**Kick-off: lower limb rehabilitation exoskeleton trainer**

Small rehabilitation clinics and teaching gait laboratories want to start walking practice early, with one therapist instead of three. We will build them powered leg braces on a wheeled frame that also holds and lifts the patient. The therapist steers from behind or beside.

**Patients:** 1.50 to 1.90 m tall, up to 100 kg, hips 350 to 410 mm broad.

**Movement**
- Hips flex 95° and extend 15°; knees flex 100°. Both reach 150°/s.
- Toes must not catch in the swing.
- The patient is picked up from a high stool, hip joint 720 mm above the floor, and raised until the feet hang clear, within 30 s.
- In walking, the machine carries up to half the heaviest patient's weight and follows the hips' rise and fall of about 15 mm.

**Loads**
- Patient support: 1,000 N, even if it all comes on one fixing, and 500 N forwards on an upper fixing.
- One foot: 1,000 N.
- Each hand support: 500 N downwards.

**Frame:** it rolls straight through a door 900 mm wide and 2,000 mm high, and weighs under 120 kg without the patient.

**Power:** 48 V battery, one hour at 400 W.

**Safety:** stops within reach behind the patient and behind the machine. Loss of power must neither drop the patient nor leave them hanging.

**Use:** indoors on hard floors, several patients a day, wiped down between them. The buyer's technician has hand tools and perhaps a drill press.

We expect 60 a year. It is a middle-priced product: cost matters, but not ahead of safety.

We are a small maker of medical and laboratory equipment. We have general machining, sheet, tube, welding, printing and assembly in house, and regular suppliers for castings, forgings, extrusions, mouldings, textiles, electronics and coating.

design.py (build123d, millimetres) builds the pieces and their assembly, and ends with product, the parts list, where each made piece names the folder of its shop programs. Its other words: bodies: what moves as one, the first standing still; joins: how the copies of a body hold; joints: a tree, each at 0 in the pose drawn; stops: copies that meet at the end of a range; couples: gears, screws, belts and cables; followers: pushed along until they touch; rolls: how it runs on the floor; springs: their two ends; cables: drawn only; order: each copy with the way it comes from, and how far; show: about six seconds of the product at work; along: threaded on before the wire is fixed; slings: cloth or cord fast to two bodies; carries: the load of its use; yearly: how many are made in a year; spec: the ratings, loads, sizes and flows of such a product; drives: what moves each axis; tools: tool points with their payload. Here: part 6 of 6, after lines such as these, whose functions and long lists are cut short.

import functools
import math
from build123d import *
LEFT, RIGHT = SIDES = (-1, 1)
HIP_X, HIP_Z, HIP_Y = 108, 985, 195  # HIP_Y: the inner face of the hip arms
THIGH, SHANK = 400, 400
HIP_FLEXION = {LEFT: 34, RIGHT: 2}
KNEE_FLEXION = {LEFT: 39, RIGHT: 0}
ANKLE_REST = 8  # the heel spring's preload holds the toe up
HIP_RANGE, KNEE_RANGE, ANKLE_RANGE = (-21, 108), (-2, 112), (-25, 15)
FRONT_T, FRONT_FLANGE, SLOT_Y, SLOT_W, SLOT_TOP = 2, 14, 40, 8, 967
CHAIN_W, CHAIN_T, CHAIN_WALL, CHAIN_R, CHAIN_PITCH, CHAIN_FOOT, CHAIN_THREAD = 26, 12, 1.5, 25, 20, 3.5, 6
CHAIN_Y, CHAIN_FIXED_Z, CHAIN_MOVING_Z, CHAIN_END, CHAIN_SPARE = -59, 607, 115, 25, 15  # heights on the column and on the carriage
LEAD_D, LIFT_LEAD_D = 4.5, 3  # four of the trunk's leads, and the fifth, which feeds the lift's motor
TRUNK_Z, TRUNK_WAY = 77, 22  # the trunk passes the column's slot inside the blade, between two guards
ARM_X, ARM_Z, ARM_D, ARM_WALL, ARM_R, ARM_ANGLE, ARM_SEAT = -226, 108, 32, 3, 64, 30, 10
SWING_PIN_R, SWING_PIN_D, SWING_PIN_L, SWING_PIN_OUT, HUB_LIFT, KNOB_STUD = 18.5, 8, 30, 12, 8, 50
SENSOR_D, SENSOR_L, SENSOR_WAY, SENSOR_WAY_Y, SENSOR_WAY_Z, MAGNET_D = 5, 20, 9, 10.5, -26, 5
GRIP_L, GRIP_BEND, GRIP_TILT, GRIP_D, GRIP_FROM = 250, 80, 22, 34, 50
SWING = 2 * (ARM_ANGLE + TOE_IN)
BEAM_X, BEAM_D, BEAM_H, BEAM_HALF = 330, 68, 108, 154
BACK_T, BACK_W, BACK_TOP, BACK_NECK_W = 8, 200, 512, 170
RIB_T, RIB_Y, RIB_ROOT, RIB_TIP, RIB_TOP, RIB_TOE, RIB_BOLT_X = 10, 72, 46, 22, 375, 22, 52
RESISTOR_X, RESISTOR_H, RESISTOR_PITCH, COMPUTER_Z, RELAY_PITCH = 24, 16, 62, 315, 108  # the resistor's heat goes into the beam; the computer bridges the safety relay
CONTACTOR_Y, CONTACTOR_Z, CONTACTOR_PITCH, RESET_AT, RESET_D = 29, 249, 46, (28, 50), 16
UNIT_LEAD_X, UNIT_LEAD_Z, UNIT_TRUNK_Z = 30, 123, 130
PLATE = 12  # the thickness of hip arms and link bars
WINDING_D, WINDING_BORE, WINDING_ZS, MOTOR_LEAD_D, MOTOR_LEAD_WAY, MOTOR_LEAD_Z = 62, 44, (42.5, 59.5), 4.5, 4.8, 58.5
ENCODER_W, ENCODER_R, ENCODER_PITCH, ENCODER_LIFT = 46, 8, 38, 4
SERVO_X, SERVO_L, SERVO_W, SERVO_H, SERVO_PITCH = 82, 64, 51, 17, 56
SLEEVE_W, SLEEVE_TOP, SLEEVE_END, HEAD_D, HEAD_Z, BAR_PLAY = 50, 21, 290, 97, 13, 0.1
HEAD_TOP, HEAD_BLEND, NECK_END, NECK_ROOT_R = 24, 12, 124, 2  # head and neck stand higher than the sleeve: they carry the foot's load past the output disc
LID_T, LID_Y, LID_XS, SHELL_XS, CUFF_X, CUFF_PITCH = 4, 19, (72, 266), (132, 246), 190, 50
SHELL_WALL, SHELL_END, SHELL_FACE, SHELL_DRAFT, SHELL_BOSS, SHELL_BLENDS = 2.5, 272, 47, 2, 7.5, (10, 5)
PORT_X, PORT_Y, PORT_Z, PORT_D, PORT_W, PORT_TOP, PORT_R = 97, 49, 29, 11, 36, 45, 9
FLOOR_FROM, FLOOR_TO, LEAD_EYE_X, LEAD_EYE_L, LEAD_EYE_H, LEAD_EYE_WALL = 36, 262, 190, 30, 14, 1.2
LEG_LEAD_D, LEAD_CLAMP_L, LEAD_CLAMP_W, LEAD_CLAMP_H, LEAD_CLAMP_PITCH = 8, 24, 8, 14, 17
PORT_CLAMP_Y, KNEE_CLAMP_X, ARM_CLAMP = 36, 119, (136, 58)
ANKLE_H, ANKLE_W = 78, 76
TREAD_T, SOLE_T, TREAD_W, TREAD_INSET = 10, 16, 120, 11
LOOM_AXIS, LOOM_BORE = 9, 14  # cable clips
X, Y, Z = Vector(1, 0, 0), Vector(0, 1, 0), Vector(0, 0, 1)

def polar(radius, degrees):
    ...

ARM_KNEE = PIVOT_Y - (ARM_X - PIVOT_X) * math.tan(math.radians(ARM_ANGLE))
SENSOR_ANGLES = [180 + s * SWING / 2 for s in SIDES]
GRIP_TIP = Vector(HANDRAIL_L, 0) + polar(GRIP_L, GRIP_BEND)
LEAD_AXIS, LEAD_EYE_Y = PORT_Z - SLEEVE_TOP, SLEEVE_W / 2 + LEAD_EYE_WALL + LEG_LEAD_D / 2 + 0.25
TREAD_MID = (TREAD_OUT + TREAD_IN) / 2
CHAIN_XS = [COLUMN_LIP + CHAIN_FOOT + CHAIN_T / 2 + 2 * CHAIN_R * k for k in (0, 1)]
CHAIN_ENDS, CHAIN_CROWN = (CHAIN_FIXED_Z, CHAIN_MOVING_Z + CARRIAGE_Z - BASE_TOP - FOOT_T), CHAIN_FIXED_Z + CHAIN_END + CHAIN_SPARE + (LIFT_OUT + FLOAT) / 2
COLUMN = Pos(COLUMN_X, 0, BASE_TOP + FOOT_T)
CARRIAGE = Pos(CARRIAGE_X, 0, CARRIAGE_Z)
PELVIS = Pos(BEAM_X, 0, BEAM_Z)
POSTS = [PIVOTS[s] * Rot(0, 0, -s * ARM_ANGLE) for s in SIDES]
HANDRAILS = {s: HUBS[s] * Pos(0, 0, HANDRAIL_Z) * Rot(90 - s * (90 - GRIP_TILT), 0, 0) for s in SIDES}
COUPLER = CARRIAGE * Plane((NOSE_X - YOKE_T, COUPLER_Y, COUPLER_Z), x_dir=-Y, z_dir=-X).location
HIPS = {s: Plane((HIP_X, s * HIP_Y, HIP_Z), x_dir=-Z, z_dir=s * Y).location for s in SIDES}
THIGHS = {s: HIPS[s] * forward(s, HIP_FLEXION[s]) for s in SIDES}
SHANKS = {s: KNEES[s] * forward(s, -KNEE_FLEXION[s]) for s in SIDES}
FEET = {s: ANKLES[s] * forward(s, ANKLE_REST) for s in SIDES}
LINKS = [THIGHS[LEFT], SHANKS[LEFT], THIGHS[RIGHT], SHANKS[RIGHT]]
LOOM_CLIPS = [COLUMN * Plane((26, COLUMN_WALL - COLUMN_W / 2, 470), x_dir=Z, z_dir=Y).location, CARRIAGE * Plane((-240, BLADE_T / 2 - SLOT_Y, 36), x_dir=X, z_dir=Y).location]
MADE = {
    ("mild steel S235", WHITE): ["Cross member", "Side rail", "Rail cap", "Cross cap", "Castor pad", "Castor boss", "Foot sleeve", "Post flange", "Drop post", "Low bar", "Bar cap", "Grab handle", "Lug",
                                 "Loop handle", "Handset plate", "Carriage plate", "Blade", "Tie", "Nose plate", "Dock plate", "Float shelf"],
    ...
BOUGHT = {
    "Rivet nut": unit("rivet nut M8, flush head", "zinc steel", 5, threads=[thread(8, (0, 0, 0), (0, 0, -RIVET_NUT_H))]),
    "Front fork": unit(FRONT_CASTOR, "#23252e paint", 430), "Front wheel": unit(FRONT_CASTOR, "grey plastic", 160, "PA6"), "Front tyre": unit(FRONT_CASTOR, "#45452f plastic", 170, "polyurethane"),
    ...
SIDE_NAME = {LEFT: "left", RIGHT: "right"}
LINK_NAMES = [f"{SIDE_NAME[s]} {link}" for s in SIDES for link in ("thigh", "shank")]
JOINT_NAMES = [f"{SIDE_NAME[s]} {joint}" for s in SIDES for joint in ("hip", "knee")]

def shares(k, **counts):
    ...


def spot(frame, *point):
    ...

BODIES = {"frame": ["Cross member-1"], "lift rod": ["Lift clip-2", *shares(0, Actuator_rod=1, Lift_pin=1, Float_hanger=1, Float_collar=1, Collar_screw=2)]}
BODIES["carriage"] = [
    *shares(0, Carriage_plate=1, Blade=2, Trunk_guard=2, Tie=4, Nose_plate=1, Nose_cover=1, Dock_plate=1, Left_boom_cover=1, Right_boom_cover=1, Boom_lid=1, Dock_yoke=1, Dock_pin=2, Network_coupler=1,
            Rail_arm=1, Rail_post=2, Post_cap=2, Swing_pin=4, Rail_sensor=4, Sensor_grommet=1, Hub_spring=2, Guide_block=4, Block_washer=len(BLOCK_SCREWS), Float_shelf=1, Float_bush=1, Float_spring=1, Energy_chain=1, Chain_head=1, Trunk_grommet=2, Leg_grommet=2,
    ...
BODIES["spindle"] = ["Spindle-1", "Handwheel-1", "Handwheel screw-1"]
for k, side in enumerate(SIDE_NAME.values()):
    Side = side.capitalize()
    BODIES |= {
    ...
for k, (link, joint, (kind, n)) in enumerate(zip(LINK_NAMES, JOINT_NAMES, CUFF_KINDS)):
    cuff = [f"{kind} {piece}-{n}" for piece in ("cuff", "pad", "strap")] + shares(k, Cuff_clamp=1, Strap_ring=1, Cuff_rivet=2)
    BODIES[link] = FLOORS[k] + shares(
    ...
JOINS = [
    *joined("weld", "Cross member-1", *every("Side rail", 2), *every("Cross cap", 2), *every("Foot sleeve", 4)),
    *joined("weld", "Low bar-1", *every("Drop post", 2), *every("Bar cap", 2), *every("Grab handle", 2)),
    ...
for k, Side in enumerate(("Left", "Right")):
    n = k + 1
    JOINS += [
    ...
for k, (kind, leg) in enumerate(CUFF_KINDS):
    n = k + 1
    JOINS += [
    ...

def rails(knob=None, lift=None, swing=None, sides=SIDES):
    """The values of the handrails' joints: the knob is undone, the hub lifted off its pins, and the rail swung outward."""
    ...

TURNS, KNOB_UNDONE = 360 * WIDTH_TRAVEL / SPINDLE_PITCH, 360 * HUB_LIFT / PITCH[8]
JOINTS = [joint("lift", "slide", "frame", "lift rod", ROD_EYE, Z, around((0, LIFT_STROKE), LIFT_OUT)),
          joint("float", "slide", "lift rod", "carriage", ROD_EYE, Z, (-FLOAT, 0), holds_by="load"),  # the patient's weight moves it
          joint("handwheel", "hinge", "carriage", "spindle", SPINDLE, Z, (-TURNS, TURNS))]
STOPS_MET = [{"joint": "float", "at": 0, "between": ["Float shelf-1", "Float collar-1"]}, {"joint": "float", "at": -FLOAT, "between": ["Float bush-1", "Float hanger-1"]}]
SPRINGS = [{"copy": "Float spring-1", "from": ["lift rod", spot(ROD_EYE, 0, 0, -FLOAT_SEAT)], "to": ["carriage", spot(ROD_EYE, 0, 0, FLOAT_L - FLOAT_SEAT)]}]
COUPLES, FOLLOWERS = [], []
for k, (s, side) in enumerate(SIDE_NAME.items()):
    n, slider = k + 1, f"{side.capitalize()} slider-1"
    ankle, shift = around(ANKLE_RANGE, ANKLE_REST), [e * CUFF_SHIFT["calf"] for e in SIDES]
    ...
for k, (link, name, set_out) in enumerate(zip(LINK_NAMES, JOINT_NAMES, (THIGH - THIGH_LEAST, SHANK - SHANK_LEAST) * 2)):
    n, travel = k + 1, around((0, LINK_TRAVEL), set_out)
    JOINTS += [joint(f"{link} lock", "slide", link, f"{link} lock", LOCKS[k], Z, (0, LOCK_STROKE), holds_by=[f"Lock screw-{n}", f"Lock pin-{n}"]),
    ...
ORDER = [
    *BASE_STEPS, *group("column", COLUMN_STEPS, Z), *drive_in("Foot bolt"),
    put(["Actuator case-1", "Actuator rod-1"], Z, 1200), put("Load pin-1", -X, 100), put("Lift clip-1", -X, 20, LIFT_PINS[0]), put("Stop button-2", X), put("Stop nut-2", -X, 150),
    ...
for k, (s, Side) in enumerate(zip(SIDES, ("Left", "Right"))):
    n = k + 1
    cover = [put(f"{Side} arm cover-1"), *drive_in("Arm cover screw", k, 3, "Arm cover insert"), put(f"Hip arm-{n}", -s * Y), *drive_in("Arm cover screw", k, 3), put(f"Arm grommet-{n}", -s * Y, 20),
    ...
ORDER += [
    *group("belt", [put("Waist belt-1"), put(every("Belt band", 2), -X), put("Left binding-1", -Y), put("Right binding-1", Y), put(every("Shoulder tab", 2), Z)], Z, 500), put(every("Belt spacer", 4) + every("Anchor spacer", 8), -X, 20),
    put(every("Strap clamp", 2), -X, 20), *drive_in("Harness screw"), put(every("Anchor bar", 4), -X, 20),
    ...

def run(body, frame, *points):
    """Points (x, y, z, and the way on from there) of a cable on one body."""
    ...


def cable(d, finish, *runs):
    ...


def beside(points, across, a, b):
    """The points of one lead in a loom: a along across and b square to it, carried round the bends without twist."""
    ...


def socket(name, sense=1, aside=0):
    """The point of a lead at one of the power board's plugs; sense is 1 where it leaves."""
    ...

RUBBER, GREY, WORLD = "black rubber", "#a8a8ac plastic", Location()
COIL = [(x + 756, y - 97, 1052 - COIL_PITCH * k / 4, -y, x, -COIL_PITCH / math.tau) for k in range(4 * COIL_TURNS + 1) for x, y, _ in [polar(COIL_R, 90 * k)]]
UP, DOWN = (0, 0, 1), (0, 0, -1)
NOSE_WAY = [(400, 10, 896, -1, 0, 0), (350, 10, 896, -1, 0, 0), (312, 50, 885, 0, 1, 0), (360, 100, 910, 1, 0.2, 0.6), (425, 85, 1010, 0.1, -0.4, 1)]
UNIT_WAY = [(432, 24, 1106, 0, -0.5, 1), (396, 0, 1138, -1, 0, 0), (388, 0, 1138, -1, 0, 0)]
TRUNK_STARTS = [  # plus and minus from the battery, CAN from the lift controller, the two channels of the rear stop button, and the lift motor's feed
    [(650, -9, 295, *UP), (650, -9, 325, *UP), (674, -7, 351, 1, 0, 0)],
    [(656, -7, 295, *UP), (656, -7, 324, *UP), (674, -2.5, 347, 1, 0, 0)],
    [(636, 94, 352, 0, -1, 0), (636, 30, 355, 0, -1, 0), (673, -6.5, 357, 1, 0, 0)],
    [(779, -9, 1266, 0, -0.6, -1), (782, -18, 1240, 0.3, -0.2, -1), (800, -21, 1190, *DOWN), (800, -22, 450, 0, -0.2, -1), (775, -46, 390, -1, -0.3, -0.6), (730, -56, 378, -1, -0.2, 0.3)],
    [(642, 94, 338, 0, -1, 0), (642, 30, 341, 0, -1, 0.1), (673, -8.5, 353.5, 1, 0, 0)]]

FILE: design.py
TRUNK_ENDS = [[socket("battery", -1, 3.6)], [socket("battery", -1, -3.6)], [socket("lift", -1)],
              [(40, -4, 160, -0.2, 0, 1), (26, -6, 235, -0.3, 0, 1), (12, -6, COMPUTER_Z - 43, -0.2, 0, 1)], [socket("lift motor", -1, 2.5)]]
CABLES = []
for k, (start, end) in enumerate(zip(TRUNK_STARTS, TRUNK_ENDS)):  # the trunk's leads lie two by two, but side by side in the chain and one above the other in the blade
    d, a, b = (LEAD_D, (k % 2 - 0.5) * (LEAD_D + 0.3), (k // 2 - 0.5) * (LEAD_D + 0.3)) if k < 4 else (LIFT_LEAD_D, 0, 5.4)
    row = (k - 2) * (LEAD_D + 0.1) + (d - LIFT_LEAD_D) / 2
    (near, far), y = CHAIN_XS, CHAIN_Y + row
    rise = beside([(695, -34, 362, 0.2, -1, 0.5), (701, -62, 430, *UP)], X, a, b)[k == 3:]
    CABLES.append(cable(
        d, RUBBER, run("frame", WORLD, *start, *rise), run("frame", LOOM_CLIPS[0], *beside([(x, 0, LOOM_AXIS, 1, 0, 0) for x in (-12, 12)], Y, a, b)),
        run("frame", COLUMN, (near, y, CHAIN_FIXED_Z - 5, *UP), (near, y, CHAIN_FIXED_Z + CHAIN_END, *UP)),
        run("carriage", COLUMN, (near, y, CHAIN_CROWN, *UP), (near + CHAIN_R, y, CHAIN_CROWN + CHAIN_R, 1, 0, 0), (far, y, CHAIN_CROWN, *DOWN), (far, y, CHAIN_ENDS[1], *DOWN)),
        run("carriage", CARRIAGE, (-38, y + 2 - row / 3, TRUNK_Z + 3 + row, -1, 0.4, -0.35), (-72, -SLOT_Y, TRUNK_Z + row, -1, 0, 0), (-112, -SLOT_Y, TRUNK_Z + row, -1, 0, 0), (-165, -29, 66 + row, -1, 0.1, -0.4)),
        run("carriage", LOOM_CLIPS[1], *beside([(x, 0, LOOM_AXIS, -1, 0, 0) for x in (12, -12)], Z, a, b)),
        run("carriage", WORLD, *beside(NOSE_WAY + UNIT_WAY, Y, a, b)), run("carriage", PELVIS, *end)))
for k, (a, b) in enumerate(((-5.3, 0), (2.9, 6.3), (0, -5.3), (5.3, 0))):  # the rail sensors' leads: through post and arm, and with the trunk to the computer
    s, e, (x, y, _) = SIDES[k // 2], SIDES[k % 2], polar(SWING_PIN_R, SENSOR_ANGLES[k % 2])
    bend, slant = ARM_R * math.tan(math.radians(45 - ARM_ANGLE / 2)), polar(1, -s * ARM_ANGLE)
    CABLES.append(cable(
        2, GREY, run("carriage", POSTS[k // 2], (x, y, -SENSOR_L, *DOWN), (x + 8, -e * SENSOR_WAY_Y, SENSOR_WAY_Z - 1, 1, 0, 0), (ARM_SEAT + 10, -e * SENSOR_WAY_Y, SENSOR_WAY_Z, 1, 0, 0)),
        run("carriage", CARRIAGE * Pos(ARM_X, 0, ARM_Z), (*(s * ARM_KNEE * Y - slant * bend + e * 1.5 * Z), *slant), (e * 1.5, s * (ARM_KNEE - bend), 0, 0, -s, 0), (e * 1.5, s * 14, 0, 0, -s, 0),
            (e * 1.5, s * 1.5, -ARM_D / 2, *DOWN), (-40 + e * 1.5, 4 + s * 1.5, -56 + e * 1.5, -1, 0.1, -0.3)),
        run("carriage", WORLD, *beside(NOSE_WAY + UNIT_WAY, Y, a, b)), run("carriage", PELVIS, (46, 3 + 2 * (k % 2), 160 + 3 * k, *UP), (44 - 2.5 * k, 7, 235, *UP), (44 - 2.5 * k, 7, COMPUTER_Z - 36, *UP))))
CABLES += [
    # Battery to the lift controller's logic, to its switch and to the charging socket
    cable(3, RUBBER, run("frame", WORLD, (655, 50, 295, *UP), (655, 50, 303, *UP), (655, 70, 323, 0, 1, 0), (655, 94, 323, 0, 1, 0))),
    cable(3, RUBBER, run("frame", WORLD, (652, -90, 295, *UP), (650, -92, 330, *UP), (658, -118, 348, 0.3, -1, 0))),
    cable(3, RUBBER, run("frame", WORLD, (652, -100, 295, *UP), (662, -118, 317, 0.3, -1, 0))),
    # The return of the lift controller's motor stage, to the battery's minus
    cable(LIFT_LEAD_D, RUBBER, run("frame", WORLD, (650, 40, 295, *UP), (650, 40, 305, *UP), (648, 66, 331, 0, 1, 0), (648, 94, 331, 0, 1, 0))),
    # Lift controller to the actuator's motor, Hall sensor and end switches, and to the load pin
    cable(5, RUBBER, run("frame", WORLD, (648, 94, 344, 0, -1, 0), (648, 25, 346, 0, -1, 0), (668, 5, 348, 1, 0, 0), (680, 5, 348, 1, 0, 0), (700, 18, 345, 1, 0.5, -0.3))),
    cable(3, GREY, run("frame", WORLD, (660, 94, 351, 0, -1, 0), (660, 14, 353, 0, -1, 0), (672, 0, 353.5, 1, 0, 0), (680, 0, 353.5, 1, 0, 0), (692, 0, 338, *DOWN), (694, 0, 262, *DOWN))),
    # Lift controller to the touch panel, in the groove of the column's back
    cable(4, RUBBER, run("frame", WORLD, (654, 94, 358, 0, -1, 0), (654, 22, 358, 0, -1, 0), (671, 5, 358, 1, 0, 0), (680, 5, 358, 1, 0, 0), (706, 36, 368, 1, 0.8, 0.2), (775, 46, 390, 1, 0, 0.6),
                         (800, 22, 450, 0, -0.2, 1), (800, 21, 1200, *UP), (800, 21, 1300, *UP), (783, 0, 1374, *UP), (783, 0, 1392, *UP), (808, 0, 1418, 1, 0, 0.3))),
    # Handset, on its coiled lead
    cable(3.5, GREY, run("frame", WORLD, (751, -93, 1074, 0.14, 0, -1), *COIL, (790, -92, 868, 1, 0, -0.3), (826, -60, 858, 0.2, 1, 0), (830, -18, 872, 0, 1, 0.2), (812, 0, 878, -1, 0, 0), (795, 0, 860, *DOWN), (799, 8, 800, *DOWN),
                         (800, 12, 470, *DOWN), (790, 36, 410, -0.5, 0.4, -1), (706, 40, 376, -1, -0.6, -0.2), (680, -1, 362, -1, 0, 0), (672, -1, 362, -1, 0, 0), (645, 22, 362, 0, 1, 0), (646, 94, 358, 0, 1, 0))),
    # The drive rail from the power board through both contactors and back
    cable(LEAD_D, RUBBER, run("carriage", PELVIS, socket("feed"), (32, 20, 185, *UP), (32, CONTACTOR_Y, CONTACTOR_Z - 18, *UP))),
    cable(LEAD_D, RUBBER, run("carriage", PELVIS, (36, CONTACTOR_Y - 18, CONTACTOR_Z - 10, 0, -1, 0), (36, 18 - CONTACTOR_Y, CONTACTOR_Z - 10, 0, -1, 0))),
    cable(LEAD_D, RUBBER, run("carriage", PELVIS, socket("return"), (32, -20, 198, *UP), (32, -CONTACTOR_Y, CONTACTOR_Z - 18, *UP))),
    # The link between them, at the right contactor's stud, to the precharge circuit
    cable(3, RUBBER, run("carriage", PELVIS, socket("link"), (26, -1, CONTACTOR_Z - 21, 0.4, 0, 1), (31, CONTACTOR_Y - 18, CONTACTOR_Z - 10, 0, 1, 0))),
    # Their coils, and their mirror contacts to the safety relay
    *[cable(3, RUBBER, run("carriage", PELVIS, socket(f"{side} coil"), (22, s * 24, CONTACTOR_Z - 18, *UP))) for s, side in SIDE_NAME.items()],
    *[cable(2, RUBBER, run("carriage", PELVIS, (10, s * CONTACTOR_Y, CONTACTOR_Z + 18, *UP), (10, s * CONTACTOR_Y, COMPUTER_Z - 43, *UP))) for s in SIDES],
    # Safety relay to the power board (its supply, and each output channel in a lead of its own), the stop button and the reset button
    cable(3, RUBBER, run("carriage", PELVIS, socket("relay"), (22, -60, 234, *UP), (11, -61, 280, *UP), (11, -48, 294, 0, 1, 0))),
    *[cable(2, RUBBER, run("carriage", PELVIS, socket(f"{side} channel"), (28, s * 44, 223, 0, s, 0.3), (17, s * 52, 240, -0.3, 0, 1), (11, s * 55, 274, *UP), (11, s * 48, 282, 0, -s, 0))) for s, side in SIDE_NAME.items()],
    cable(3, RUBBER, run("carriage", PELVIS, (18, -50, 371, -1, 0, 0), (6, -45, COMPUTER_Z + 43, *DOWN))),
    cable(3, RUBBER, run("carriage", PELVIS, (21, 50, 376, -1, 0, 0), (6, 45, COMPUTER_Z + 43, *DOWN))),
    # Power board to the computer, the brake resistor and its thermal switch
    cable(4, RUBBER, run("carriage", PELVIS, socket("computer"), (26, 57, 236, *UP), (36, 64, 276, *UP), (36, 50, 292, 0, -1, 0))),
    *[cable(d, RUBBER, run("carriage", PELVIS, socket(plug), (x, -28, 165, *DOWN), (RESISTOR_X + 8, y, BEAM_H + RESISTOR_H, *DOWN))) for d, plug, x, y in ((3, "resistor", 40, -16), (2, "thermostat", 45, -21))],
    # Network: from the computer to the coupler on the dock, and from there to the touch panel
    cable(4, RUBBER, run("carriage", PELVIS, (46, -6, COMPUTER_Z - 36, *DOWN), (46, -6, 160, *DOWN)),
          run("carriage", WORLD, (390, -4, 1142.5, 1, 0, 0), (398, -4, 1142.5, 1, 0, 0), (440, 22, 1108, 0, 0.5, -1), (432, 92, 1010, -0.2, 0.4, -1), (375, 96, 975, -1, -0.2, 0)),
          run("carriage", COUPLER, (-80, -4, 8, 1, 0, 0), (-14, 0, 8, 1, 0, 0))),
    cable(5, "#2f9e55 plastic", run("carriage", COUPLER, (0, -36, 8, 0, -1, 0)),
          run("frame", WORLD, (385, -125, 690, 0.55, 0, -1), (540, -120, 543, 1, 0, 0), (720, -118, 610, 1, 0, 0.8), (800, -100, 790, 0.2, 0.1, 1), (822, -80, 1000, 0, 0.1, 1), (838, -60, 1250, 0.1, 0, 1), (848, -60, 1308, *UP))),
]
for k, link in enumerate(LINK_NAMES):  # motor and encoder leads
    CABLES += [cable(MOTOR_LEAD_D, RUBBER, run(link, LINKS[k], (WINDING_D / 2, 0, MOTOR_LEAD_Z, 1, 0, 0), (46, 0, MOTOR_LEAD_Z, 1, 0, 0), (65, 0, HEAD_TOP + SERVO_H, *DOWN))),
               cable(2, GREY, run(link, LINKS[k], (ENCODER_W / 2, 8, 68.6, 1, 0, 0), (36, 10, 67.5, 1, 0.1, -0.2), (65, 17, HEAD_TOP + SERVO_H, *DOWN)))]
for s, side in SIDE_NAME.items():  # supply and bus: power board to the hip's drive, and on to the knee's
    wide = lambda *points: [(x, s * y, z, u, s * v, w) for x, y, z, u, v, w in points]
    rear = lambda *points: [(x, -s * y, z, u, -s * v, w) for x, y, z, u, v, w in points]
    port = rear(*[(PORT_X, y, PORT_Z, 0, -1, 0) for y in (PORT_Y + 6, SERVO_W / 2)])
    on_arm = rear(*[(-ARM_CLAMP[1] + e * LEAD_CLAMP_W / 2, ARM_CLAMP[0], PLATE + LEAD_AXIS, 1, 0, 0) for e in SIDES])
    to_knee = rear(*[(x, LEAD_CLAMP_PITCH / 2, HEAD_TOP + LEAD_AXIS, 1, 0, 0) for x in (SERVO_X + 24, SHELL_XS[0])], (LEAD_EYE_X - 15, LEAD_EYE_Y - 1, 27, 1, 0.25, -0.45), (LEAD_EYE_X, LEAD_EYE_Y, HEAD_Z + SHELL_WALL / 2, 1, 0, -1.3))
    CABLES += [
        cable(LEG_LEAD_D, RUBBER, run("carriage", PELVIS, socket(f"{side} leg"), *wide((28, RIB_Y, 131, 0.2, 1, -0.35), (UNIT_LEAD_X, BACK_W / 2, UNIT_LEAD_Z, 0, 1, -0.1))),
              run(f"{side} hip arm", PELVIS, *wide((36, 156, 125, 0, 1, 0.15), (3, 185, 126, -1, -0.1, -0.2), (-41, 176, 105, -1, 0.25, -0.55), (-68, 201, 82, -0.5, 0.8, -0.5))),  # this bow is the slack for the widest hips
              run(f"{side} hip arm", HIPS[s], *on_arm),
              run(f"{side} hip arm", PELVIS, *wide((-57, 222, -9, 1, 0.1, -0.7), (-8, 226, -85, *DOWN))),
              run(f"{side} thigh", THIGHS[s], *rear((80, 200, PORT_Z, 0.6, -0.8, 0), (PORT_X, 110, PORT_Z, 0, -1, 0)), *port)),
        cable(LEG_LEAD_D, RUBBER, run(f"{side} thigh", THIGHS[s], *to_knee, *rear((218, 46, -4, 0.8, 1, -0.1), (268, 190, 15, 0.4, 1, 0))),
              run(f"{side} shank", SHANKS[s], *rear((105, 250, PORT_Z, 1, -0.1, 0), (162, 155, PORT_Z, 0, -1, 0), (108, 82, PORT_Z, -0.75, -1, 0)), *port)),
    ]

PATIENT_KG = 100
SOLE_DROP, FLOOR_GAP, PACE = ANKLE_H + TREAD_T + SOLE_T, 5, 75  # from ankle to sole
WALK_DROPS, FLOAT_SAG = (785, 792, 798, 796), 16  # from hip to standing ankle in the four moments of a step, and how far the float is down at the highest
RISE = [(320, 536), (255, 615), (190, 690), (140, 745), (105, 775), (PACE, WALK_DROPS[1])]  # from sitting to standing: the ankle's place ahead of the hip, and its drop
STRIDE = [*((PACE * (2 - k), 0) for k in range(5)), (-115, 55), (15, 56), (125, 18)]  # eight moments of a stride: the ankle's place ahead of the hip, and its rise


def leg_pose(s, ahead, drop, swinging=False):
    """The joint values that put the ankle there. The floor holds a standing foot flat as far as its stop allows; the springs hold a swinging one."""
    knee = math.acos((ahead ** 2 + drop ** 2 - THIGH ** 2 - SHANK ** 2) / (2 * THIGH * SHANK))
    hip = math.atan2(ahead, drop) + math.atan2(SHANK * math.sin(knee), THIGH + SHANK * math.cos(knee))
    ankle = ANKLE_REST if swinging else min(math.degrees(knee - hip), ANKLE_RANGE[1])
    angles = {"hip": math.degrees(hip) - HIP_FLEXION[s], "knee": math.degrees(knee) - KNEE_FLEXION[s], "ankle": ankle - ANKLE_REST}
    return {f"{SIDE_NAME[s]} {name}": round(value, 1) for name, value in angles.items()}


def hip_height(drop):
    """The float sinks as the patient leaves the seat, and takes up what the hip drops in a step."""
    sag = min(FLOAT_SAG + max(WALK_DROPS) - drop, drop - RISE[0][1], FLOAT_SAG + max(WALK_DROPS) - min(WALK_DROPS))
    return {"lift": drop + sag + SOLE_DROP + FLOOR_GAP - HIP_Z, "float": -sag}


def standing(ahead, drop):
    return {**hip_height(drop), "roll": RISE[0][0] - ahead, **leg_pose(LEFT, ahead, drop), **leg_pose(RIGHT, ahead, drop)}


def walking(k):
    """The standing foot draws the frame along."""
    drop = WALK_DROPS[k % 4]
    move = {**hip_height(drop), "roll": RISE[0][0] - STRIDE[0][0] + PACE * k}
    for s, moment in ((RIGHT, k % 8), (LEFT, (k + 4) % 8)):
        ahead, rise = STRIDE[moment]
        move |= leg_pose(s, ahead, drop - rise, moment > 4)
    return move


product = {
    "name": "Lower limb rehabilitation exoskeleton trainer",
    "yearly": 60,
    "pieces": {**{name: {"folder": name.lower().replace(" ", "_"), "material": material, "finish": finish} for (material, finish), names in MADE.items() for name in names}, **BOUGHT},
    "bodies": BODIES,
    "joins": JOINS,
    "joints": JOINTS,
    "stops": STOPS_MET,
    "couples": COUPLES,
    "followers": FOLLOWERS,
    "springs": SPRINGS,
    "slings": [["Energy chain-1", "frame", "carriage"]],
    "drives": [{"joint": "lift", "by": ["Actuator case-1", "Actuator rod-1"], "rated": 3000, "peak": 3000, "speed": 20, "brake": True},  # its screw locks itself; it has no separate brake
               *({"joint": name, "by": shares(k, Stator=1, Rotor=1), "rated": 47, "peak": 91, "speed": 178, "brake": False} for k, name in enumerate(JOINT_NAMES))],
    "tools": [{"on": "Back plate-1", "at": [HIP_X, 0, HIP_Z], "payload_kg": PATIENT_KG}],
    "carries": [{"on": ["Back plate-1"], "newtons": 10 * PATIENT_KG}],
    "rolls": {"along": [-1, 0, 0], "wheels": [[f"{side} {end.lower()} wheel", f"{end} tyre-{k * each + 1}"] for k, side in enumerate(SIDE_NAME.values()) for end, each in (("Front", 1), ("Rear", 2))]},
    "cables": CABLES,
    "order": ORDER,
    "show": [{"move": rails(knob=KNOB_UNDONE), "seconds": 0.2}, {"move": rails(lift=HUB_LIFT), "seconds": 0.1}, {"move": rails(swing=SWING), "seconds": 0.4},
             {"move": standing(*RISE[0]) | {"lift": -80}, "seconds": 0.6}, {"move": standing(*RISE[0]), "seconds": 0.7},
             *({"move": standing(*moment), "seconds": 0.25, "steady": True} for moment in RISE[1:]),
             {"move": rails(swing=0), "seconds": 0.4}, {"move": rails(lift=0), "seconds": 0.1}, {"move": rails(knob=0), "seconds": 0.2},
             *({"move": walking(k), "seconds": 0.28, "steady": True} for k in range(2, 13))],
    "spec": {"grams": 90000,
             "volts": 48, "watts": 400, "run_hours": 1,
             "loads": [{"on": "Handrail-1", "newtons": 500, "way": [0, 0, -1], "at": spot(HANDRAILS[LEFT], *(GRIP_TIP - polar(GRIP_L / 2, GRIP_BEND)))},
                       {"on": "Back plate-1", "newtons": 10 * PATIENT_KG, "way": [0, 0, -1], "at": [HIP_X, 0, HIP_Z]},
                       {"on": "Right footplate-1", "newtons": 10 * PATIENT_KG, "way": [0, 0, -1], "at": spot(FEET[RIGHT], ANKLE_H, 0, TREAD_MID)},
                       {"on": "Anchor bar-1", "newtons": 10 * PATIENT_KG, "way": [0, 0, -1]}, {"on": "Anchor bar-3", "newtons": 5 * PATIENT_KG, "way": [-1, 0, 0]}]},
}
